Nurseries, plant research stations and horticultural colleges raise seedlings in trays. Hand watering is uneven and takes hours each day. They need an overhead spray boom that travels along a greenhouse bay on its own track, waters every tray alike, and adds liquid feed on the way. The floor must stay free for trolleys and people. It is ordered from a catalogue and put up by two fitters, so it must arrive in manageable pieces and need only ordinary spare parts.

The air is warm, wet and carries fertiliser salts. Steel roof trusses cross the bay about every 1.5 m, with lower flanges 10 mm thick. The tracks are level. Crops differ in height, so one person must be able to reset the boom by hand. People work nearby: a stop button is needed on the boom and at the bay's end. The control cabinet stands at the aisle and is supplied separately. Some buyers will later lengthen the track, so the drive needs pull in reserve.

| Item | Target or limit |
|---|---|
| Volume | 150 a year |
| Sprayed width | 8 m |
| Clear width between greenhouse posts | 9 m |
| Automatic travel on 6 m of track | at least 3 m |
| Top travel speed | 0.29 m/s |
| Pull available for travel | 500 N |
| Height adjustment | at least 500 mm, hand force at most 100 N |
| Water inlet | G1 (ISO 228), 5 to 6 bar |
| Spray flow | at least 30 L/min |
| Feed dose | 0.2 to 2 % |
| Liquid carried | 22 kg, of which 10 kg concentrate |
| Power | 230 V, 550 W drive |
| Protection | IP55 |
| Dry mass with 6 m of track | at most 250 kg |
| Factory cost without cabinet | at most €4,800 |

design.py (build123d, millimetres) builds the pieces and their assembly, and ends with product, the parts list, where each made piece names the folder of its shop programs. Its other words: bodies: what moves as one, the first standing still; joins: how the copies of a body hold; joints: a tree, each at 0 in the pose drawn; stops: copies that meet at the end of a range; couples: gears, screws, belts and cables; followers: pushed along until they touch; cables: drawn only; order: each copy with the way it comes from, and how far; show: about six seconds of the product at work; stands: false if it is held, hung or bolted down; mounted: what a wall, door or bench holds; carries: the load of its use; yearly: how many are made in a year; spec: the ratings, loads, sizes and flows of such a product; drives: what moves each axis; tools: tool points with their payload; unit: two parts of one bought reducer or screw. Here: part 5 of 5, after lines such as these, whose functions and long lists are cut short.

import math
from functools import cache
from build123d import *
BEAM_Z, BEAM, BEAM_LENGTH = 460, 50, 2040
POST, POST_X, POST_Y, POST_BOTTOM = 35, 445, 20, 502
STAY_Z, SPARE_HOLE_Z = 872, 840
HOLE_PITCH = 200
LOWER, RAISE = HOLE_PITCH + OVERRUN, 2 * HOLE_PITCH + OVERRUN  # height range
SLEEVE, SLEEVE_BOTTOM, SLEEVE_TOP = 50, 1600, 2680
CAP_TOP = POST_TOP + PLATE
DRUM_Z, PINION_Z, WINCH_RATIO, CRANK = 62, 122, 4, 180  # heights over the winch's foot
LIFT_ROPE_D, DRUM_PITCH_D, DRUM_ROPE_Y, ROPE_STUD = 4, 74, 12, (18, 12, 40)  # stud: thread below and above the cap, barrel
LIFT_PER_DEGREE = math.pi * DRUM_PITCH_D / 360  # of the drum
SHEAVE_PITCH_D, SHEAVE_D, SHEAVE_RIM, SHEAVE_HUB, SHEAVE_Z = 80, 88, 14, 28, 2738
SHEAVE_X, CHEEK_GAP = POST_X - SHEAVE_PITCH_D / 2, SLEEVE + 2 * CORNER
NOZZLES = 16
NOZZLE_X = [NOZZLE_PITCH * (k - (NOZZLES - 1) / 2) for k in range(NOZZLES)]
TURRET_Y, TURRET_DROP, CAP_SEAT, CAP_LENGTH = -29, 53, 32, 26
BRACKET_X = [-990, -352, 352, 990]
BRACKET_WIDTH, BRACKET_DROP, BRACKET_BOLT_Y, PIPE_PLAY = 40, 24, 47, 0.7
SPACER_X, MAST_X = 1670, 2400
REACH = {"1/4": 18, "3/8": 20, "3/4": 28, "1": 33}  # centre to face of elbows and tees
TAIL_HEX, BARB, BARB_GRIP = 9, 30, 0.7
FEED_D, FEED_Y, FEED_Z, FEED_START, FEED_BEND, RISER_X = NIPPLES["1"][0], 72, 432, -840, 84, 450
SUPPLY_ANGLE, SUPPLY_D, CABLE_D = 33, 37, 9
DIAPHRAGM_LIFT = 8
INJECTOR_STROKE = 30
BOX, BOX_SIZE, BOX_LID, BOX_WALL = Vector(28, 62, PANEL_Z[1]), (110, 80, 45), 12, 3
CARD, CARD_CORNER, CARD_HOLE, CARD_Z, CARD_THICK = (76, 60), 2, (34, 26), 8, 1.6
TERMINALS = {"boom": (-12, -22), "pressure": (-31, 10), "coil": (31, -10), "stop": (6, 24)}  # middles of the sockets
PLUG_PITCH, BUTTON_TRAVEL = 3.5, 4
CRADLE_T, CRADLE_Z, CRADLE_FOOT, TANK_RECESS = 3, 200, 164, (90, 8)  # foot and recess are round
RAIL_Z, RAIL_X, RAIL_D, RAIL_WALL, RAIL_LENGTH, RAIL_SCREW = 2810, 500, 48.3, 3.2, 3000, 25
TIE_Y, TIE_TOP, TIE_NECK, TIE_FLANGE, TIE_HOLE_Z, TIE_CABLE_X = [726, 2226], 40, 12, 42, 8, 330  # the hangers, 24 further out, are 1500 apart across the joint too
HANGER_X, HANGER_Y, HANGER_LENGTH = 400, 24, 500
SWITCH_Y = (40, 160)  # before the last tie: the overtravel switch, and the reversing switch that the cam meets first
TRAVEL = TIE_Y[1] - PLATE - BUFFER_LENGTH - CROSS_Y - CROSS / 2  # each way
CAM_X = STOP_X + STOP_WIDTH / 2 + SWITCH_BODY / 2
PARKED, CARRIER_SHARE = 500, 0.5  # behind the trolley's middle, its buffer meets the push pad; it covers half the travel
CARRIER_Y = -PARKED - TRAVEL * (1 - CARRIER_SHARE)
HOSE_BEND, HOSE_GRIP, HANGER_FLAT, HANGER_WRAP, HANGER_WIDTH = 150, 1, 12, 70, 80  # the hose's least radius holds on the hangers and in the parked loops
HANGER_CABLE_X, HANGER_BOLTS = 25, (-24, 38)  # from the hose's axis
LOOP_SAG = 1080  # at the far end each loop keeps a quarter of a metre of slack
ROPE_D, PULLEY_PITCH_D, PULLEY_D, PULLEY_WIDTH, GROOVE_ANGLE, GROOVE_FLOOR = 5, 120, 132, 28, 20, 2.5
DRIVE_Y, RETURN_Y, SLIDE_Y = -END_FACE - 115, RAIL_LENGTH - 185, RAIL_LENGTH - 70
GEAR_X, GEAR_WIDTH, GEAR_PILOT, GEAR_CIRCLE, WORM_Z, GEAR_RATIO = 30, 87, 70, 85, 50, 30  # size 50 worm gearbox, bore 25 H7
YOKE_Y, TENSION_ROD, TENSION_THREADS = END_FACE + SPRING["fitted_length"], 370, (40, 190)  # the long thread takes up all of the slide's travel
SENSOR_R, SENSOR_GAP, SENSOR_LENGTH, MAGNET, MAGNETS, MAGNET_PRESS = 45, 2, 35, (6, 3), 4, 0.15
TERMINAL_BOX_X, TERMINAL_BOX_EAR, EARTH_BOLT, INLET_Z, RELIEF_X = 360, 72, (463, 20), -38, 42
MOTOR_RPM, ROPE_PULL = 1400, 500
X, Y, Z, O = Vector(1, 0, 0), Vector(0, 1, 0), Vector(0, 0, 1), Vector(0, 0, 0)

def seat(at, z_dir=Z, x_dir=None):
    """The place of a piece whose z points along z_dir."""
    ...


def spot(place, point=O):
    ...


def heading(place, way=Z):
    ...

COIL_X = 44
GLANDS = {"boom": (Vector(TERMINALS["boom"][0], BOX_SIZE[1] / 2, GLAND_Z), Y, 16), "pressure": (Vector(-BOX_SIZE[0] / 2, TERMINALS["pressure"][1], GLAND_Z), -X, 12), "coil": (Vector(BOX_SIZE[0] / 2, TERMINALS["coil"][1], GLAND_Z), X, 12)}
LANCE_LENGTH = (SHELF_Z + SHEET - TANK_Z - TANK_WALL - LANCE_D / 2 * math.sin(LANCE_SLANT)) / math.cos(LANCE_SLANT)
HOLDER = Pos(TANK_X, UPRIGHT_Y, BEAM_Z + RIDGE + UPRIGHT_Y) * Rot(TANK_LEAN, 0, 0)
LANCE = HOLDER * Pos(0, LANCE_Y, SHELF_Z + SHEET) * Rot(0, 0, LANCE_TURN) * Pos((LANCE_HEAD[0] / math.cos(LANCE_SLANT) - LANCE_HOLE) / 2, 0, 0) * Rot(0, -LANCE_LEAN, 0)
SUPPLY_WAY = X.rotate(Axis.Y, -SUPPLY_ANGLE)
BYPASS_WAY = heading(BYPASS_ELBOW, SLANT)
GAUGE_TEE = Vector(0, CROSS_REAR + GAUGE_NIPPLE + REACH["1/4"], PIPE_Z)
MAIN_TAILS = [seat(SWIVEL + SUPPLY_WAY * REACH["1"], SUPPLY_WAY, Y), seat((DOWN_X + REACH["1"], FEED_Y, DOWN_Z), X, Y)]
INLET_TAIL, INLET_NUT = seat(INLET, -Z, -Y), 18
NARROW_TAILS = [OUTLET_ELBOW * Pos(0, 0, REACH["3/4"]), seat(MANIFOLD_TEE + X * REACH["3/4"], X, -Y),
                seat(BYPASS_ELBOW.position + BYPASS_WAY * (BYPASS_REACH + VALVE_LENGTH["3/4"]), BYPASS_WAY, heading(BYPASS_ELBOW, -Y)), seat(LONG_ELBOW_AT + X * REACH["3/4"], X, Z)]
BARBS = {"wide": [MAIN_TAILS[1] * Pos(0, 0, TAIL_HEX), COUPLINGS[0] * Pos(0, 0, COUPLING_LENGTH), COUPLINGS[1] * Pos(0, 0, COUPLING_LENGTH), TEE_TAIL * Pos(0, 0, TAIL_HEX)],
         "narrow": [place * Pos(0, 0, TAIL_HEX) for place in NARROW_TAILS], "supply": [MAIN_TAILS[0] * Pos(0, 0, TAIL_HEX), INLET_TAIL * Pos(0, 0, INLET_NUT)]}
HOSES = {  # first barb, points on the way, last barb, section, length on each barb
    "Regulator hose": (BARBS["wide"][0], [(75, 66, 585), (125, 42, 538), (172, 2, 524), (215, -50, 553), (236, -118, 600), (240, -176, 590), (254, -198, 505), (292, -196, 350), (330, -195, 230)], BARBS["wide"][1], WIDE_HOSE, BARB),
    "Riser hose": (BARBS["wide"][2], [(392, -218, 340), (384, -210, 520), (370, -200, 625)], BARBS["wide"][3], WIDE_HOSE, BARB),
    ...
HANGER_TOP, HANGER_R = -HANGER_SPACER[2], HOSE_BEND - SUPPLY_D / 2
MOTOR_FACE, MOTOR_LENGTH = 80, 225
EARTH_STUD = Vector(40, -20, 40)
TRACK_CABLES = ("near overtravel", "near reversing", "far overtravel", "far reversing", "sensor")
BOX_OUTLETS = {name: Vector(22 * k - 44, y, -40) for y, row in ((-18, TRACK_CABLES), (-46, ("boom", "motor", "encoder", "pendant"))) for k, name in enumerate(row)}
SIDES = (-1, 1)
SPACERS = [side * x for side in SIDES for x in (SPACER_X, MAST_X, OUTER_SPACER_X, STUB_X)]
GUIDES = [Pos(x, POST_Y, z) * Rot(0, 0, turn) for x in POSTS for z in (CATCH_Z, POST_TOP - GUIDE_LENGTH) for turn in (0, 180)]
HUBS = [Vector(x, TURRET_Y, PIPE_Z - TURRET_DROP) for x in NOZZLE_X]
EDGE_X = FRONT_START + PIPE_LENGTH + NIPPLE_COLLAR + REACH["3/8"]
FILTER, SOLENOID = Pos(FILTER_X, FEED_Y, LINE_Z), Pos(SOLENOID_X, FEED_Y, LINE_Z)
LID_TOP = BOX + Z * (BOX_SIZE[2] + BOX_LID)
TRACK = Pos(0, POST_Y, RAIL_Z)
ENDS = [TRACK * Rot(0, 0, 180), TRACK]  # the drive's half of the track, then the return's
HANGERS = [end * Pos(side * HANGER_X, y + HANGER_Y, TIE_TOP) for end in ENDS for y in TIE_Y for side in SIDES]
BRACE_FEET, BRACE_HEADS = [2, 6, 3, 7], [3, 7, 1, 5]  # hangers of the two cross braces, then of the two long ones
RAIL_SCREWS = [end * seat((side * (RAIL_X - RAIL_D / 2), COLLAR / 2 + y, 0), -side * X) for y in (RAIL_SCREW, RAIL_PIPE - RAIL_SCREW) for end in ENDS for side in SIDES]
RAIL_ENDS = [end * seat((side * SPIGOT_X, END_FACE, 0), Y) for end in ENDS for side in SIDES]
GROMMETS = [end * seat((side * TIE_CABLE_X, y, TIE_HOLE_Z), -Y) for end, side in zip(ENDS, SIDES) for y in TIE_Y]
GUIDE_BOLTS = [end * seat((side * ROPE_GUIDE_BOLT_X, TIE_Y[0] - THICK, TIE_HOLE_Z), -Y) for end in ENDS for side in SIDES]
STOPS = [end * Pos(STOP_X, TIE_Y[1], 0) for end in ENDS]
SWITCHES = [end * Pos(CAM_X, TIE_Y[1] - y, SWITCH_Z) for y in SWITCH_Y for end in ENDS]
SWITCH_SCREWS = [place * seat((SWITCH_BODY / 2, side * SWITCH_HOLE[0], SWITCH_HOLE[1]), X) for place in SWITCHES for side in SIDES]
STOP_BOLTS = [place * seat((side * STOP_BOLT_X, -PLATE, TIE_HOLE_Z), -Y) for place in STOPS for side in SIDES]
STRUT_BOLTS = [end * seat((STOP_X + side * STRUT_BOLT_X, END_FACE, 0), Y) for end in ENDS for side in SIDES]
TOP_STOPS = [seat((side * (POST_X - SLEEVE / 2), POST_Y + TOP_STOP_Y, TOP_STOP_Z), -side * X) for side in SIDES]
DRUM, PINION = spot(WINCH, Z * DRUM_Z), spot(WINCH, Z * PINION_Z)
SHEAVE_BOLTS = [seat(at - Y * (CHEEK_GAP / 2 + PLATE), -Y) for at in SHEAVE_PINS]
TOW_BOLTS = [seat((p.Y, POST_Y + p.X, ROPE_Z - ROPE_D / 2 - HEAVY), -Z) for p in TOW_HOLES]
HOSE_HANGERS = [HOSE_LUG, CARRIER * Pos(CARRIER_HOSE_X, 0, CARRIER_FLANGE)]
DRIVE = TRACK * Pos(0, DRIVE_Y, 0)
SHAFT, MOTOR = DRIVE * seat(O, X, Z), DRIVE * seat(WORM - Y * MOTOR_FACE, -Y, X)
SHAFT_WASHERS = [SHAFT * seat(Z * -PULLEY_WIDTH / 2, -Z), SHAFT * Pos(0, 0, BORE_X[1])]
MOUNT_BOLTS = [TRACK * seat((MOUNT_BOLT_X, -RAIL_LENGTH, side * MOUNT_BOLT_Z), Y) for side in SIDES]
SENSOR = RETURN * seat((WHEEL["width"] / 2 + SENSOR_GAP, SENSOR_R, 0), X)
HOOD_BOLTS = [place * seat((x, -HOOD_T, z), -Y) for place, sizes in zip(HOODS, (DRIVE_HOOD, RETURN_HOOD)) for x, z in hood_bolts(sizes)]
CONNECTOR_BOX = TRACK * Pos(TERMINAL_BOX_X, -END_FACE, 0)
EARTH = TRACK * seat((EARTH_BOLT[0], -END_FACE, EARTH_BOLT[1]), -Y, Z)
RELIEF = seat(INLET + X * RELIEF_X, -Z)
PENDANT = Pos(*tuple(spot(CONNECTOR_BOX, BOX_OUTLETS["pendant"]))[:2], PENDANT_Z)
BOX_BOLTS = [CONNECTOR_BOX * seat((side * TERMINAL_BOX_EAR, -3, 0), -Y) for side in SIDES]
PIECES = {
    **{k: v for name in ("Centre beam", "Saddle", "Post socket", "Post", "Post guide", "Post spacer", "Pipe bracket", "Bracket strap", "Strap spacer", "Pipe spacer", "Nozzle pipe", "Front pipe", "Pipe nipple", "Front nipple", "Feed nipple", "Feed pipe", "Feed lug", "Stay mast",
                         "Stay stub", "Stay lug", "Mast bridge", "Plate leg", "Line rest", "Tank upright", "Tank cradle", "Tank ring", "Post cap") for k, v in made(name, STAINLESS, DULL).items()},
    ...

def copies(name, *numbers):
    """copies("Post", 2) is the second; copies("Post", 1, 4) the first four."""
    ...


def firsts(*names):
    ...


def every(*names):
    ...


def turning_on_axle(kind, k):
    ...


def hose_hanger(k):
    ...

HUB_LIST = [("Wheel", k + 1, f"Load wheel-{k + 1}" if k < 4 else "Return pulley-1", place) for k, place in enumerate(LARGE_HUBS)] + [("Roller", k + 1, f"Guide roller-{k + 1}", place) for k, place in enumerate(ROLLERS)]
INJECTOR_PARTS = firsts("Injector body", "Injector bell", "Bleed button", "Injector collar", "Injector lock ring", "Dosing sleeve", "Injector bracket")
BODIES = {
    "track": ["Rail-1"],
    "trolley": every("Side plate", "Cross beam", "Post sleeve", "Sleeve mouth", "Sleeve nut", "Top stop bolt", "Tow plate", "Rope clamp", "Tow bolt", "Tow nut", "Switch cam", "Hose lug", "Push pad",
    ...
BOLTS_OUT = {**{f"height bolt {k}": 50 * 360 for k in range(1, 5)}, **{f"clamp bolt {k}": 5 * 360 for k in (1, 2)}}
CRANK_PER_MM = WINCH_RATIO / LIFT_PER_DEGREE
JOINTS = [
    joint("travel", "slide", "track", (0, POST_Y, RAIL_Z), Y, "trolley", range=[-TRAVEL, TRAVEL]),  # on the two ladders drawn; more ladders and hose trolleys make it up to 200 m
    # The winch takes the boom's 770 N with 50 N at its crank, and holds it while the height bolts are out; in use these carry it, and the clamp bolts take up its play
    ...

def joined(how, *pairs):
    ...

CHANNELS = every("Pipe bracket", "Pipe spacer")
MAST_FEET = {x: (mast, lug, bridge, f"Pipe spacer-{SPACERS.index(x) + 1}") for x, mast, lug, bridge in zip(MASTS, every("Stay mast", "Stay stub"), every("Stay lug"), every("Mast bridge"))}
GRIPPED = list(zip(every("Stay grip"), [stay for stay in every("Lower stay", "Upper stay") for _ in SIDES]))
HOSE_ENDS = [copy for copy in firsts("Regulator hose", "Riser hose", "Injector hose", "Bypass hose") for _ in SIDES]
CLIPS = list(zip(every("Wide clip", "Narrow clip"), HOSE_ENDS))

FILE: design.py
JOINS = [
    *joined("weld", *[(f"Rail tie-{2 * half + i}", f"Rail-{2 * half + j}") for half in (0, 1) for i in (1, 2) for j in (1, 2)], ("Inlet plate-1", "Drive beam-1"),
            *[(f"{name}-{k}", f"{to}-{k}") for name, to in (("Buffer nut", "Stop bracket"), ("Stop strut", "Stop bracket"), ("Strut foot", "Stop strut")) for k in (1, 2)]),  # MIG
    *joined("weld", *[(f"{name}-{i}", f"Cross beam-{j}") for name in ("Side plate", "Post sleeve", "Switch cam") for i in (1, 2) for j in (1, 2)], *[("Tow plate-1", f"Cross beam-{j}") for j in (1, 2)], ("Hose lug-1", "Side plate-1"), ("Push pad-1", "Side plate-1"),
            *[("Winch bar-1", sleeve) for sleeve in every("Post sleeve")], *[(cheek, f"Cross beam-{j}") for cheek, j in zip(every("Sheave cheek"), (2, 1, 1, 2))],
            *[(f"Sleeve mouth-{k}", f"Post sleeve-{k}") for k in (1, 2)], *[(f"Sleeve nut-{n}", f"Post sleeve-{k}") for k in (1, 2) for n in (2 * k - 1, 2 * k, 4 + k, 6 + k)]),  # MIG
    *joined("weld", *[(f"{name}-{k}", f"{to}-{(k + 1) // 2}") for name, to in (("Pipe nipple", "Nozzle pipe"), ("Front nipple", "Front pipe")) for k in range(1, 5)], *[(f"Post guide-{k + 1}", f"Post-{k // 4 + 1}") for k in range(len(GUIDES))],
            *[(f"{name}-{k}", f"{to}-{k}") for name, to in (("Post socket", "Saddle"), ("Saddle nut", "Saddle"), ("Foot nut", "Post socket"), ("Post cap", "Post"), ("Cap nut", "Post cap")) for k in (1, 2)], *zip(every("Post spacer"), 2 * every("Post")),
            *[(copy, "Centre beam-1") for copy in every("Feed lug", "Plate leg", "Tank upright")],
            *[(copy, "Feed pipe-1") for copy in every("Feed lug", "Feed nipple")], *[(a, b) for a in firsts("Tank cradle", "Tank shelf") for b in every("Tank upright")],
            ("Line rest-1", "Plate leg-1"), ("Tank ring-1", "Tank cradle-1"), *[pair for mast, lug, bridge, spacer in MAST_FEET.values() for pair in ((mast, spacer), (bridge, spacer), (mast, bridge), (lug, mast))]),  # TIG
    *joined("press", *[(ring_, wheel) for kind, k, wheel, _ in HUB_LIST for ring_ in turning_on_axle(kind, k)], *zip(every("Set nut"), CHANNELS), *[(copy, "Dosing plate-1") for copy in every("Injector nut", "Box nut")],
            *[(copy, "Centre beam-1") for copy in every("Beam plug")], *zip(every("Upright plug"), every("Tank upright")), ("Suction tube-1", "Suction lance-1"), ("Suction tube-1", "Dosing sleeve-1"),
            *[(magnet, "Return pulley-1") for magnet in every("Magnet")]),
    *joined("press", *zip(HOSE_ENDS, ["Main tail-2", *every("Coupling", "Tee tail", "Narrow tail")])),
    *joined("clamp", *CLIPS, *GRIPPED, *[(f"Nozzle body-{k + 1}", f"Nozzle pipe-{1 + (x > 0)}") for k, x in enumerate(NOZZLE_X)], *zip(every("Pipe collar"), every("Nozzle pipe"))),
    *joined("linked", *[(f"Lower stay-{k}", f"{to}-{k}") for to in ("Turnbuckle", "Eye bolt") for k in (1, 2)], *[("Upper stay-1", copy) for copy in copies("Turnbuckle", 3, 4)]),
    *joined("snap", *[(f"Grommet-{k}", f"Rail tie-{k}") for k in range(1, len(GROMMETS) + 1)]),
    *joined("tie", ("Tank strap-1", "Tank-1")),  # stretched over tank and uprights
    *joined("rests", ("Tank-1", "Tank cradle-1"), ("Suction lance-1", "Tank shelf-1"), ("Suction lance-1", "Tank-1")),
]


def put(what, way=None, travel=40, **more):
    step = {"put": [what] if isinstance(what, str) else what, **more}
    return step if way is None else {**step, "from": Vector(way).normalized(), "travel": travel}


def each(name, places, travel=40, first=1):
    """Copies that go in along their own axes."""
    return [put(f"{name}-{k}", heading(place), travel) for k, place in enumerate(places, first)]


def bolted(bolt, nut, places, length, first=1):
    return [step for k, place in enumerate(places, first) for step in (put(f"{bolt}-{k}", heading(place), length + 5), put(f"{nut}-{k}", -heading(place), 18))]


def group(name, way, travel, *steps, **more):
    """Built aside, then put in."""
    return [{"group": name, "steps": list(steps)}, put(f"@{name}", way, travel, **more)]


def wheel_steps(kind, k, wheel, place):
    out = heading(place)
    rings = [[f"{kind} bearing {race}-{n}" for race in ("inner", "outer")] for n in (2 * k - 1, 2 * k)]
    return [*group(f"{kind.lower()} unit {k}", -out, 40, put(wheel), *[put(every("Magnet"), out, 8)] * (wheel == "Return pulley-1"), put(rings[0], out, 25), put(rings[1], -out, 25), put(f"{kind} axle-{k}", out, 50), put(f"{kind} washer-{k}", -out, 10), put(f"{kind} screw-{k}", -out, 25)),
            put(f"{kind} nut-{k}", out, 30)]


def hanger_nuts(*hangers):
    """The head nuts, then the upper foot nuts, go on from below."""
    return [put([f"Hanger nut-{2 * len(HANGERS) + k + 1}" for k in hangers], -Z, HANGER_LENGTH), put([f"Hanger nut-{k + 1}" for k in hangers], -Z, 35)]


def hose_hanger_steps(k):
    saddle, *parts = hose_hanger(k)
    return [*group(f"hose hanger {k}", -Z, 30, put(saddle), put(parts[2:4], -Z, 60), put(parts[:2], Z, 60)), put(parts[4:], Z, 20)]


def sheave_steps(k):
    return [*group(f"sheave {k}", Z, 100, put(f"Sheave-{k}"), put(f"Sheave bush-{2 * k - 1}", Y, 65)), put(f"Sheave bush-{2 * k}", Z, 30), *bolted("Sheave bolt", "Sheave nut", SHEAVE_BOLTS[2 * k - 2:2 * k], 80, 2 * k - 1)]


def grip_steps(stay):
    return [put(grip, along=stay) for grip, on in GRIPPED if on == stay]


def ladder(half):
    toward = X if half else -X
    return [put(f"Rail-{2 * half + 1}"), put(copies("Rail tie", 2 * half + 1, 2 * half + 2), toward), put(f"Rail-{2 * half + 2}", toward)]


def half_line(k, side):
    """One side's pipes, with channels slid on from the tip; the nozzle bodies, which hinge open, go the same way"""
    out, tip = side * X, EDGE_X + 60
    steps = [put(f"Edge extension-{k}", out, 20), put([f"Edge valve-{k}", f"Edge handle-{k}"], out, 30)]
    for pipe, nipple in (("Nozzle pipe", "Pipe nipple"), ("Front pipe", "Front nipple")):
        steps += group(f"{pipe.lower()} {k}", out, 30, put(f"{pipe}-{k}"), put(f"{nipple}-{2 * k - 1}", -out, 20), put(f"{nipple}-{2 * k}", out, 20))
    stations = [(abs(x), "nozzle", n) for n, x in enumerate(NOZZLE_X, 1) if x * side > 0] + [(abs(x), "channel", n) for n, x in enumerate(BRACKET_X + SPACERS, 1) if x * side > 0]
    for x, kind, n in sorted(stations):
        if kind == "nozzle":
            steps.append(put([f"Nozzle body-{n}", *BODIES[f"turret {n}"]], out, tip - x))
            continue
        if x == MAST_X:
            steps.append(put(f"Pipe collar-{k}", out, tip - x + BRACKET_WIDTH))
        mast = []
        if side * x in MAST_FEET:
            tube, lug, bridge, _ = MAST_FEET[side * x]
            mast = [put(bridge, Z, 60), *group(f"mast {n}", Z, 60, put(tube), put(lug, -out, 10))]
        steps += [*group(f"channel {n}", out, tip - x, put(CHANNELS[n - 1]), *mast, put(f"Set nut-{n}", Z, 70)), put(f"Set bolt-{n}", -Z, 25)]
    return steps + [put(f"Flush cap-{k}", out, 20), put(f"Edge elbow-{k}", out, 20), put([f"Edge nozzle-{k}", f"Edge cap-{k}"], -Z, 20)]


UP, FORWARD = heading(HOLDER), heading(HOLDER, -Y)
ORDER = [
    put(every("Beam clamp")),
    put(every("Hanger rod"), -Z, 50),
    *hanger_nuts(*[k for k in range(len(HANGERS)) if k not in BRACE_HEADS]),
    put(every("Cross brace"), -Z, HANGER_LENGTH), *hanger_nuts(*BRACE_HEADS[:2]), put(every("Long brace"), -Z, HANGER_LENGTH), *hanger_nuts(*BRACE_HEADS[2:]),
    *group("rails", -Z, 80, *group("drive ladder", None, 0, *ladder(0)), put(every("Rail coupler"), Y, 60), *each("Rail screw", RAIL_SCREWS[:2], 25), *group("return ladder", Y, 60, *ladder(1)),
           put(copies("Rail plug", 1, 2), -Y, 60), put(copies("Rail plug", 3, 4), Y, 60), *each("Rail screw", RAIL_SCREWS[2:], 25, 3)),
    put(copies("Hanger nut", 9, 16), -Z, 25),
    *group("trolley", Y, RAIL_LENGTH + 400,
           put("Cross beam-1"),
           *[step for k in (1, 2) for step in group(f"sleeve {k}", Y, 40, put(f"Post sleeve-{k}"), put(f"Sleeve mouth-{k}", -Z, 50), put(copies("Sleeve nut", 2 * k - 1, 2 * k), Y, 15), put(f"Sleeve nut-{4 + k}", -X, 15), put(f"Sleeve nut-{6 + k}", heading(TOP_STOPS[k - 1]), 15))],
           put("Cross beam-2", Y), put("Winch bar-1", Y), put("Side plate-1", -X), put("Side plate-2", X), put(every("Tow plate", "Switch cam", "Sheave cheek"), Z), put("Hose lug-1", -X), put("Push pad-1", -Y),
           *[step for hub in HUB_LIST if hub[1] <= 4 for step in wheel_steps(*hub)], *hose_hanger_steps(1),
           *[step for k in (1, 2) for step in group(
               f"post {k}", Z, SLEEVE_TOP - POST_BOTTOM + 130, put(f"Post-{k}"), put(f"Post spacer-{k + 2}", -Z, STAY_Z - POST_BOTTOM + 12), put(f"Post spacer-{k}", -Z, 45),
               *[put(f"Post guide-{n + 1}", heading(GUIDES[n], X + Y)) for n in range(4 * k - 4, 4 * k)],
               *group(f"cap {k}", Z, 15, put(f"Post cap-{k}"), put(f"Cap nut-{k}", -Z, 15)), *group(f"stud {k}", Z, 25, put(f"Rope stud-{k}"), put(f"Jam nut-{k + 2}", -Z, 30)))],
           put(every("Height bolt"), -Y, 65), put(copies("Clamp bolt", 1, 2), -X, 25), *each("Top stop bolt", TOP_STOPS, 65),
           put(firsts("Winch", "Winch drum", "Winch crank"), Z, 20), put(every("Winch bolt"), -Z, 45), *sheave_steps(1), *sheave_steps(2)),
    *group("hose trolley", -Y, RAIL_LENGTH + CARRIER_Y + 200, put("Carrier plate-1"), put("Buffer-3", Y, 25), put("Bumper nut-1", -Y, 25), *hose_hanger_steps(2), *[step for hub in HUB_LIST[-3:] for step in wheel_steps(*hub)]),
    *group("drive end", -Y, 120, put("Drive beam-1"), put("Inlet plate-1", -Y)),
    put("Return beam-1", Y), *each("Rail washer", RAIL_ENDS, 10), *each("Rail bolt", RAIL_ENDS, 55),
    put(["Main valve-2", "Main lever-2"], Z, 25), put("Inlet tail-1", -Z, 25), put("Relief gland-1", -Z, 15), put("Relief nut-1", Z, 15),
    *[step for k, place in enumerate(STOPS, 1) for step in group(
        f"end stop {k}", heading(place, -Y), 80, put(f"Stop bracket-{k}"), *[put(f"{name}-{k}", heading(place, Y), 20) for name in ("Buffer nut", "Stop strut", "Strut foot")], put(f"Buffer-{k}", heading(place, -Y), 25),
        *[step for n in (k, k + 2) for step in (put([f"Limit switch-{n}", f"Switch plunger-{n}"], heading(place, X), 20), *bolted("Switch screw", "Switch nut", SWITCH_SCREWS[2 * n - 2:2 * n], 40, 2 * n - 1))])],
    *each("Stop bolt", STOP_BOLTS + STRUT_BOLTS, 55), *[put(f"Stop nut-{k}", path=[heading(place, Z * -60), Z * 150]) for k, place in enumerate(STOP_BOLTS + STRUT_BOLTS, 1)],
    *each("Grommet", GROMMETS, 12), *[put(f"Rope guide-{k}", heading(end, -Y), 15) for k, end in enumerate(ENDS, 1)], *bolted("Guide bolt", "Guide nut", GUIDE_BOLTS, 25),
    put("Drive bracket-1", -Y), *bolted("Mount bolt", "Mount nut", MOUNT_BOLTS, 45),
    put(firsts("Gearbox", "Gearbox output", "Motor", "Motor rotor", "Encoder"), X, 30), put(every("Gearbox screw"), -X, 25),
    *group("keyed shaft", -X, 130, put("Drive shaft-1"), put(firsts("Pulley key", "Gearbox key"), Z, 10)), put("Drive pulley-1", -X, 35), *each("Shaft washer", SHAFT_WASHERS, 10), *each("Shaft screw", SHAFT_WASHERS, 25),
    *group("return", -Y, TENSION_ROD - 70, put("Return slide-1"), *[step for k in (1, 2) for step in group(f"tension rod {k}", Y, 30, put(f"Tension rod-{k}"), put(f"Tension nut-{k}", -Y, 35))], put(copies("Tension nut", 3, 4), -Y, 20),
           *group("sensor", X, 25, put("Rope sensor-1"), put("Sensor nut-2", -X, 30)), put("Sensor nut-1", -X, 20), *wheel_steps(*HUB_LIST[4])),
    put("Rope spring-1", Y, TENSION_ROD - 80), *[put(what, Y, TENSION_THREADS[1] + 5) for what in ("Spring yoke-1", copies("Tension nut", 5, 6), copies("Tension nut", 7, 8))],
    put("Haul rope-1", in_place="wound"), put("Rope clamp-1", path=[Z * 20, X * -100, Z * 200]), *bolted("Tow bolt", "Tow nut", TOW_BOLTS, 30),  # the nuts on the yoke then draw the spring to its fitted length
    put("Drive hood-1", Z, 220), put("Return hood-1", Z, 170), put("Connector box-1", -Y), *bolted("Hood bolt", "Hood nut", HOOD_BOLTS + BOX_BOLTS, 16),
    put("Earth terminal-1", -Y, 10), *bolted("Earth bolt", "Earth nut", [EARTH], 16), put(firsts("Stop pendant", "Pendant knob"), -Z),
    *group("boom", -Z, 80,
           put("Centre beam-1"),
           *[step for k, side in enumerate(SIDES, 1) for step in group(f"saddle {k}", side * X, 660, put(f"Saddle-{k}"), put(f"Post socket-{k}", Z), put(f"Saddle nut-{k}", Z, 15), put(f"Foot nut-{k}", Y, 15))],
           put(every("Feed lug"), Y), put(every("Plate leg", "Tank upright"), Z), put("Line rest-1", X, 10), put("Tank cradle-1", FORWARD), put("Tank ring-1", UP, 10), put("Tank shelf-1", UP, 20),
           *group("feed pipe", Y, 40, put("Feed pipe-1"), put("Feed nipple-1", -X, 20), put("Feed nipple-2", Z, 20)),
           *[step for k in (1, 2) for step in group(f"saddle bolt {k}", Z, 30, put(f"Saddle bolt-{k}"), put(f"Jam nut-{k}", -Z, 20))],
           put("Beam plug-1", -X, 20), put("Beam plug-2", X, 20), put(every("Upright plug"), UP, 20),
           put("Feed elbow-1", -X, 25), put("Street elbow-1", Y, 25), put("Main tail-1", SUPPLY_WAY, 25), put("Union socket-1", Z, 25),
           *group("spray line", -Z, 60, put("Main cross-1"), put("Link nipple-1", -Y, 25), put("Front cross-1", -Y, 25), put("Gauge nipple-1", Y, 20), put("Gauge tee-1", Y, 20), put("Pressure switch-1", -X, 20), put("Gauge-2", Y, 20),
                  *[put([f"Drain valve-{k}", f"Drain handle-{k}"], -Z, 20) for k in (1, 2)], put(every("Claw coupling"), -Z, 20), *half_line(1, -1), *half_line(2, 1)),
           put(every("Strap spacer"), Z, 70), put(every("Bracket strap"), Z), put(every("Strap bolt"), Z, 105), put(every("Strap nut"), -Z, 20),
           # The valve line is lowered on to the union's cone, and the union nut is then run down
           *group("valve line", Z, 25, put(firsts("Filter head", "Filter screen", "Filter bowl")), put("Gauge-1", Y, 20), put("Street elbow-2", X, 25), put(firsts("Main valve", "Main lever"), -Z, 25),
                  *group("union", -Z, 25, put("Union tail-1"), put("Union nut-1", Z, 60)),
                  put(firsts("Solenoid valve", "Valve bonnet", "Valve coil", "Valve diaphragm"), -X, 25), put("Barrel nipple-1", -X, 25), put("Check valve-1", -X, 25), put("Feed elbow-2", -X, 25),
                  put("Barrel nipple-2", -Z, 25), put("Feed elbow-3", -Z, 25), put("Main tail-2", X, 25)),
           *group("dosing plate", -Y, 120, put("Dosing plate-1"), put(every("Injector nut"), Y, 15), put(every("Box nut"), -Z, 15)), *bolted("Plate bolt", "Plate nut", [seat(O, -Y)] * 4, 30),
           put("Manifold tee-1", Z, 25), put("Long elbow-1", Z, 25), put("Narrow tail-2", X, 25), put("Narrow tail-4", X, 25)),
    put(every("Foot bolt"), -Y, 55), *bolted("Eye bolt", "Eye nut", [seat(O, -Y)] * 2, 50),
    # The stays come as plain rope. The grips are slid on, and each end is then looped through its eye and laid back into its grip
    *[step for k in (1, 2) for step in group(f"lower stay {k}", None, 0, put(f"Lower stay-{k}"), *grip_steps(f"Lower stay-{k}"), in_place="threaded")],
    put("Upper stay-1", in_place="threaded"), *grip_steps("Upper stay-1"),
    put(every("Turnbuckle"), Z, 30), *bolted("Jaw bolt", "Jaw nut", [seat(O, -Y)] * 4, 25),
    *group("injector", -Y, 60, put([*INJECTOR_PARTS, "Injector piston-1"]), put("Injector elbow-1", -X, 25), put("Narrow tail-1", heading(NARROW_TAILS[0]), 25), put("Injector elbow-2", X, 25), put(["Dosing valve-1", "Dosing lever-1"], -Z, 25),
           put("Column nipple-1", -Z, 25), put("Dosing tee-1", -Z, 25), put("Tee tail-1", -Y, 25), put("Bypass elbow-1", -Z, 25), put(["Dosing valve-2", "Bypass handle-1"], BYPASS_WAY, 25), put("Narrow tail-3", BYPASS_WAY, 25)),
    put(every("Injector screw"), -Y, 30),
    put("Valve box-1", Z), put(every("Sealing washer"), Z, 50), put(every("Box screw"), Z, 50), put("Boom gland-1", Y, 15), put("Small gland-1", -X, 15), put("Small gland-2", X, 15), put("Valve card-1", Z, 50), put(every("Card screw"), Z, 50),
    *group("lid", Z, 40, put("Valve box lid-1"), put(firsts("Stop switch", "Stop knob"), Z, 30), put("Stop switch nut-1", -Z, 25)), put(every("Lid screw"), Z, 25),
    put("Tank-1", path=[UP * TANK_RECESS[1], FORWARD * 220]), put("Tank strap-1", in_place="wound"), put("Suction lance-1", heading(LANCE), LANCE_LENGTH + 10),
    *each("Supply clip", BARBS["supply"], 30),
    *[put(f"{name}-1", in_place="threaded") for name in HOSES],  # bent by hand and pushed on their barbs
    *[put(clip, along=hose_) for clip, hose_ in CLIPS],
    *group("regulator", -Z, 40, put(firsts("Regulator", "Regulator knob")), put(every("Coupling"), Z, 25)),
]


def point(body, at, way):
    return [body, Vector(at), Vector(way).normalized()]


def cable(d, finish, *points):
    return {"d": d, "finish": finish, "through": list(points)}


def festoon(x, d, start):
    """A loop before each hanger, and the way over it: that of the hose trolley, then that of the trolley itself."""
    points, last, body = [], start, "track"
    for carrier, place in zip(("hose trolley", "trolley"), HOSE_HANGERS[::-1]):
        over = []
        for side, angle in ((-1, HANGER_WRAP), (-1, HANGER_WRAP / 2), (-1, 0), (1, 0), (1, HANGER_WRAP / 2), (1, HANGER_WRAP)):
            out = Z.rotate(Axis.X, -side * angle)
            over.append(point(carrier, spot(place, Vector(x, side * HANGER_FLAT, HANGER_TOP - HANGER_R) + out * (HANGER_R + d / 2)), out.cross(X)))
        first = over[0][1]
        points += [point(body, ((first.X + last.X) / 2, 0.55 * last.Y + 0.45 * first.Y, first.Z - LOOP_SAG), Y), *over]
        last, body = over[-1][1], carrier
    return points


def lift_rope(side):
    """From the drum's left side, over a sheave and down the sleeve to the stud."""
    drum, sheave, r, big = DRUM + Y * side * DRUM_ROPE_Y, Vector(side * SHEAVE_X, POST_Y, SHEAVE_Z), DRUM_PITCH_D / 2, SHEAVE_PITCH_D / 2
    line = sheave - DRUM
    up = line.normalized().rotate(Axis.Y, math.degrees(math.asin((r - side * big) / line.length)))
    ways = [up, (up + side * X).normalized(), side * X, (side * X - Z).normalized(), -Z]
    wound = up.rotate(Axis.Y, -45)
    return [point("winch drum", drum + wound.cross(Y) * r, wound), point("trolley", drum + up.cross(Y) * r, up), *[point("trolley", sheave + way.cross(Y) * side * big, way) for way in ways], point("boom", (side * POST_X, POST_Y, CAP_TOP + ROPE_STUD[1] + 8), -Z)]


def terminal(name):
    return BOX + Vector(*TERMINALS[name], CARD_Z + CARD_THICK)


def gland(name, out=0):
    at, way, _ = GLANDS[name]
    return BOX + at + way * out


def outlet(name):
    """From the terminal strip out through a gland."""
    return [point("track", spot(CONNECTOR_BOX, BOX_OUTLETS[name] + Z * rise), -Z) for rise in (44, -20)]


def track_cable(name, ties, *end):
    """Under the drive beam, and side by side with the others through the ties' grommets."""
    k = TRACK_CABLES.index(name)
    lane = Vector(TIE_CABLE_X, 0, TIE_HOLE_Z) + (-X * 4.3).rotate(Axis.Y, 72 * k)
    along = [((BOX_OUTLETS[name].X + TERMINAL_BOX_X - 15, -2900, -105), (0, 1, 0.3)), *[(lane + Y * y, Y) for y in (-TIE_Y[1] - 2, -TIE_Y[0] - 2, TIE_Y[0] + 2, TIE_Y[1] + 2)[:ties]], *end[:-1]]
    return cable(5, "black rubber", *outlet(name), *[point("track", spot(TRACK, at), way) for at, way in along], point("track", *end[-1]))


def pin(name, k, poles):
    """A core drops into the plug on a socket of the card."""
    at = terminal(name) + X * PLUG_PITCH * (k - (poles - 1) / 2)
    return [point("boom", at + Z * rise, -Z) for rise in (22, 10)]


# Electrics. The cabinet (isolator, 30 mA breaker, inverter, 24 V supply, controller, safety relay, mushroom stop) stands apart at the aisle and plugs into the connector box.
#   3 x 230 V, 2.8 A (4.2 A peak) from the inverter: motor, with its earth and thermal switch, by the screened motor cable, 4 x 1.5 + 2 x 0.75.
#   Earth: a 2.5 mm2 wire from the connector box's stud to a bolt of its own on the drive beam, to which rails and hoods are bolted. Only 24 V reach the trolley.
#   24 V DC, 2 A from the cabinet's supply: encoder (0.1 A, to the controller's counter, 4 x 2 x 0.25), rope sensor (20 mA, to a second counter, 3 x 0.34) and valve card (0.5 A, boom cable 8 x 0.75).
#   Reversing switches (Limit switch-3 and -4, 2 x 0.5 each): two inputs of the controller, which homes on them, sets its count anew at each, and ramps down within 90 mm.
#   Overtravel switches (Limit switch-1 and -2, 2 x 0.5 each): the inverter's enable inputs for reverse and forward. Each bars its own direction only, so the boom drives off it.
#   Where the rope sensor falls behind the encoder, clutch or rope slips: the boom has met something, and the controller stops motor and spray.
#   Boom cable: first stop channel (2 cores), +24 V, 0 V, RS-485 A and B, second stop channel (2 cores). The card's transistor Q1 drives the valve coil (0.33 A, 2 x 0.75), and its input reads the pressure switch (twin lead, 2 x 0.5).
#   Stop loop, 24 V, two channels watched for shorts: the cabinet's mushroom, the pendant (4 x 0.75) and the button on the boom, 2 NC each, in series to the safety relay, which takes the torque off the motor and the 24 V off the card.
#   The rails are level and the worm's friction stops the boom: there is no brake.
CABLES = [
    cable(SUPPLY_D, "black rubber", point("track", BARBS["supply"][1].position, -Z), point("track", spot(INLET_TAIL, Z * 60), -Z), *festoon(0, SUPPLY_D, spot(INLET_TAIL, Z * 60)),
          point("trolley", (-520, 450, 2080), (0.15, 0, -1)), point("boom", (-418, 136, 1436), (-0.08, -0.1, -1)), point("boom", (-493, 136, 910), (-0.23, 0, -1)), point("boom", (-606, 136, 650), (-0.8, 0, -1)), point("boom", (-709, 137, 548), (-1, 0, -0.76)),
          point("boom", spot(MAIN_TAILS[0], Z * 45), -SUPPLY_WAY), point("boom", spot(MAIN_TAILS[0], Z * TAIL_HEX), -SUPPLY_WAY)),
    cable(CABLE_D, "#6f7072 plastic", *outlet("boom"), point("track", spot(TRACK, (240, -3055, -125)), -X), point("track", spot(TRACK, (-250, -3070, -100)), (-1, 0, 0.4)), point("track", spot(RELIEF, (0, 0, -90)) + X * 55, -X),
          *[point("track", spot(RELIEF, Z * out), -Z) for out in (-20, 34)], *festoon(HANGER_CABLE_X, CABLE_D, spot(RELIEF, Z * 34)),
          point("trolley", (-488, 490, 2080), (0.1, 0, -1)), point("boom", (-452, 176, 1436), (-0.22, -0.1, -1)), point("boom", (-671, 176, 765), (-0.44, 0, -1)), point("boom", (-820, 180, 472), (-0.45, 0, -1)),
          point("boom", (-775, 178, 412), (1, -0.3, 0)), point("boom", (-600, 91, FEED_Z), X), point("boom", (-200, 91, FEED_Z), X), point("boom", (-60, 130, 520), (0.4, 0.3, 1)), point("boom", (15, 165, 830), Z), point("boom", gland("boom", 25), -Y),
          point("boom", gland("boom", -10), -Y)),
    *[cable(1.9, "black rubber", point("boom", gland("boom", -10) + (-X * 3).rotate(Axis.Y, 45 * k), -Y), point("boom", terminal("boom") + Vector(2.7 * k - 12.5, 10, 32), (0.1 * k - 0.2, -1, 0)), *pin("boom", k, 8)) for k in range(8)],
    *[cable(2.2, "#2f4a2a plastic", point("boom", GAUGE_TEE + Vector(-REACH["1/4"] - 50, core, 0), -X), point("boom", (-110, 108 + core, 425), (-0.4, 0.2, 1)), point("boom", (-168, 40 + core, 733), (-0.2, -0.1, 1)),
            point("boom", (-172, 40 + core, 825), (0.3, 0, 1)), *[point("boom", gland("pressure", out) + Y * core, X) for out in (24, -8)], point("boom", terminal("pressure") + Vector(0, 1.5 * core, 7), -Z)) for core in (-1.15, 1.15)],
    cable(4.5, "black rubber", point("boom", spot(SOLENOID, (COIL_X, 20, 104)), Y), point("boom", (230, 140, 895), -X), point("boom", gland("coil", 24), -X), point("boom", gland("coil", -8), -X)),
    *[cable(1.6, "black rubber", point("boom", gland("coil", -8) + Y * core, (-1, 0, 1)), point("boom", terminal("coil") + Vector(7, 1.5 * core, 23), -X),
            *[point("boom", terminal("coil") + Vector(0, core * PLUG_PITCH / 2, rise), -Z) for rise in (16, 10)]) for core in (-1, 1)],
    *[cable(1.4, "#b3202c plastic", point("boom", LID_TOP + Vector(1.6 * k - 2.4, 0, -22), -Z), point("boom", BOX + Vector(18, -16 + 1.6 * k, 24), X), point("boom", BOX + Vector(42 - 1.6 * k, 2, 40), Y),
            point("boom", BOX + Vector(24, 27 - 1.6 * k, 46), -X), *pin("stop", k, 4)) for k in range(4)],  # long enough to lay the lid aside
    cable(3.5, "#8fae1e plastic", point("track", spot(CONNECTOR_BOX, EARTH_STUD + Z * 8), Z), point("track", spot(CONNECTOR_BOX, EARTH_STUD + Vector(32, 9, 38)), (1, 0.3, 0)), *[point("track", spot(EARTH, (x, 0, 2.7)), -Z) for x in (28, 14)]),
    cable(10, "#d9731a plastic", *outlet("motor"), point("track", spot(DRIVE, (235, -80, -135)), (-1, -1, 0)), point("track", spot(MOTOR, (88, -56, 75)), Z)),
    cable(6, "#2f4a2a plastic", *outlet("encoder"), point("track", spot(DRIVE, (240, -200, -125)), (-0.5, -1, 0)), point("track", spot(MOTOR, (0, -42, MOTOR_LENGTH + 20)), Z)),
    cable(7, "#6f7072 plastic", *outlet("pendant"), point("track", spot(PENDANT, Z * 20), -Z), point("pendant", spot(PENDANT, Z * -25), -Z)),
    *[track_cable(name, 1, ((200, 30 - TIE_Y[1] + y, 20), -X), ((63 - CAM_X, y - TIE_Y[1], 30), -X), (spot(place, Z * 70), -Z)) for name, y, place in zip(TRACK_CABLES[:2], SWITCH_Y, SWITCHES[::2])],
    *[track_cable(name, 3, ((CAM_X + 35, TIE_Y[1] - y - 110, 25), (-0.25, 1, 0)), (spot(place, Z * 70), -Z)) for name, y, place in zip(TRACK_CABLES[2:4], SWITCH_Y, SWITCHES[1::2])],
    track_cable("sensor", 4, ((80, 2660, 5), Y), ((83, RETURN_Y + SENSOR_R - 24, 0), Y), (spot(SENSOR, Z * SENSOR_LENGTH), -X)),
    *[cable(LIFT_ROPE_D, "stainless steel", *lift_rope(side)) for side in SIDES],
]

TURRET_STEP = {f"turret {k}": 120 for k in range(1, NOZZLES + 1)}
product = {
    "name": "Overhead greenhouse spray boom with dosing group",
    "yearly": 150,
    "stands": False,
    "mounted": every("Beam clamp"),
    "pieces": PIECES,
    "bodies": BODIES,
    "joins": JOINS,
    "joints": JOINTS,
    "stops": [{"joint": "travel", "at": -TRAVEL, "between": ["Cross beam-1", "Buffer-1"]}, {"joint": "travel", "at": TRAVEL, "between": ["Cross beam-2", "Buffer-2"]},
              {"joint": "height", "at": -LOWER, "between": ["Post guide-1", "Sleeve mouth-1"]}, {"joint": "height", "at": RAISE, "between": ["Post cap-1", "Top stop bolt-1"]}],
    "couples": [
        {"follows": "drive pulley", "drive": "travel", "ratio": 360 / (math.pi * PULLEY_PITCH_D), "between": ["Drive pulley-1", "Tow plate-1"], "belt": "Haul rope-1"},
        {"follows": "wheel 5", "drive": "drive pulley", "between": ["Return pulley-1", "Drive pulley-1"], "belt": "Haul rope-1"},
        {"follows": "motor", "drive": "drive pulley", "ratio": GEAR_RATIO, "between": ["Motor rotor-1", "Gearbox output-1"], "unit": True},
        *[{"follows": f"wheel {k}", "drive": "travel", "friction": True, "between": [f"Load wheel-{k}", f"Rail-{rail}"]} for k, rail in enumerate((2, 3, 1, 4), 1)],
        {"follows": "hose trolley", "drive": "travel", "ratio": CARRIER_SHARE, "cable": True},
        *[{"follows": f"roller {k}", "drive": "hose trolley", "friction": True, "between": [f"Guide roller-{k}", "Rail-2"]} for k in (5, 6)],
        {"follows": "winch drum", "drive": "winch", "ratio": 1 / WINCH_RATIO, "between": ["Winch drum-1", "Winch crank-1"], "unit": True},
        {"follows": "height", "drive": "winch drum", "ratio": LIFT_PER_DEGREE, "cable": True},
    ],
    "followers": [{"joint": f"plunger {k + 1}", "between": [f"Switch plunger-{k + 1}", f"Switch cam-{k % 2 + 1}"], "toward": -1} for k in range(len(SWITCHES))],
    "drives": [{"joint": "travel", "by": ["Motor-1", "Motor rotor-1"], "rated": ROPE_PULL, "peak": 1.5 * ROPE_PULL, "speed": round(MOTOR_RPM / GEAR_RATIO * math.pi * PULLEY_PITCH_D / 60), "brake": False}],
    "tools": [{"on": "Centre beam-1", "at": Vector(0, 0, BEAM_Z), "payload_kg": 22}],  # 10 kg in the tank, 12 in pipes and hoses
    "carries": [{"on": ["Tank cradle-1"], "newtons": 100}],
    "cables": CABLES,
    "order": ORDER,
    "show": [
        {"move": {"diaphragm": DIAPHRAGM_LIFT}, "seconds": 0.4},
        {"move": {"travel": 1780, "piston": INJECTOR_STROKE}, "seconds": 1.6},
        {"move": {"diaphragm": 0, "piston": 0, **TURRET_STEP, **BOLTS_OUT}, "seconds": 0.8},
        {"move": {"winch": HOLE_PITCH * CRANK_PER_MM}, "seconds": 1.2},
        {"move": {"diaphragm": DIAPHRAGM_LIFT, **dict.fromkeys(BOLTS_OUT, 0)}, "seconds": 0.5},
        {"move": {"travel": -1200, "piston": INJECTOR_STROKE}, "seconds": 1.8},
    ],
    "spec": {
        "grams": 180000,  # an estimate for boom and trolley, with six metres of track, its hangers, stops and drive
        "volts": 230, "watts": 550, "ip": 55,
        "mates": [["Main valve-2", "G1"]],
        "work": [{"drive": "winch", "by": "hand", "out": "height", "travel": LOWER + RAISE, "newtons": 770}],
        "flows": [{"of": "water", "bar": 6, "in": spot(MAIN_TAILS[0], Z * 30), "out": HUBS[NOZZLES // 2] - Z * (CAP_SEAT + 15), "open": {"diaphragm": DIAPHRAGM_LIFT}, "shut": {"diaphragm": 0}, "bore": 5}],
    },
}
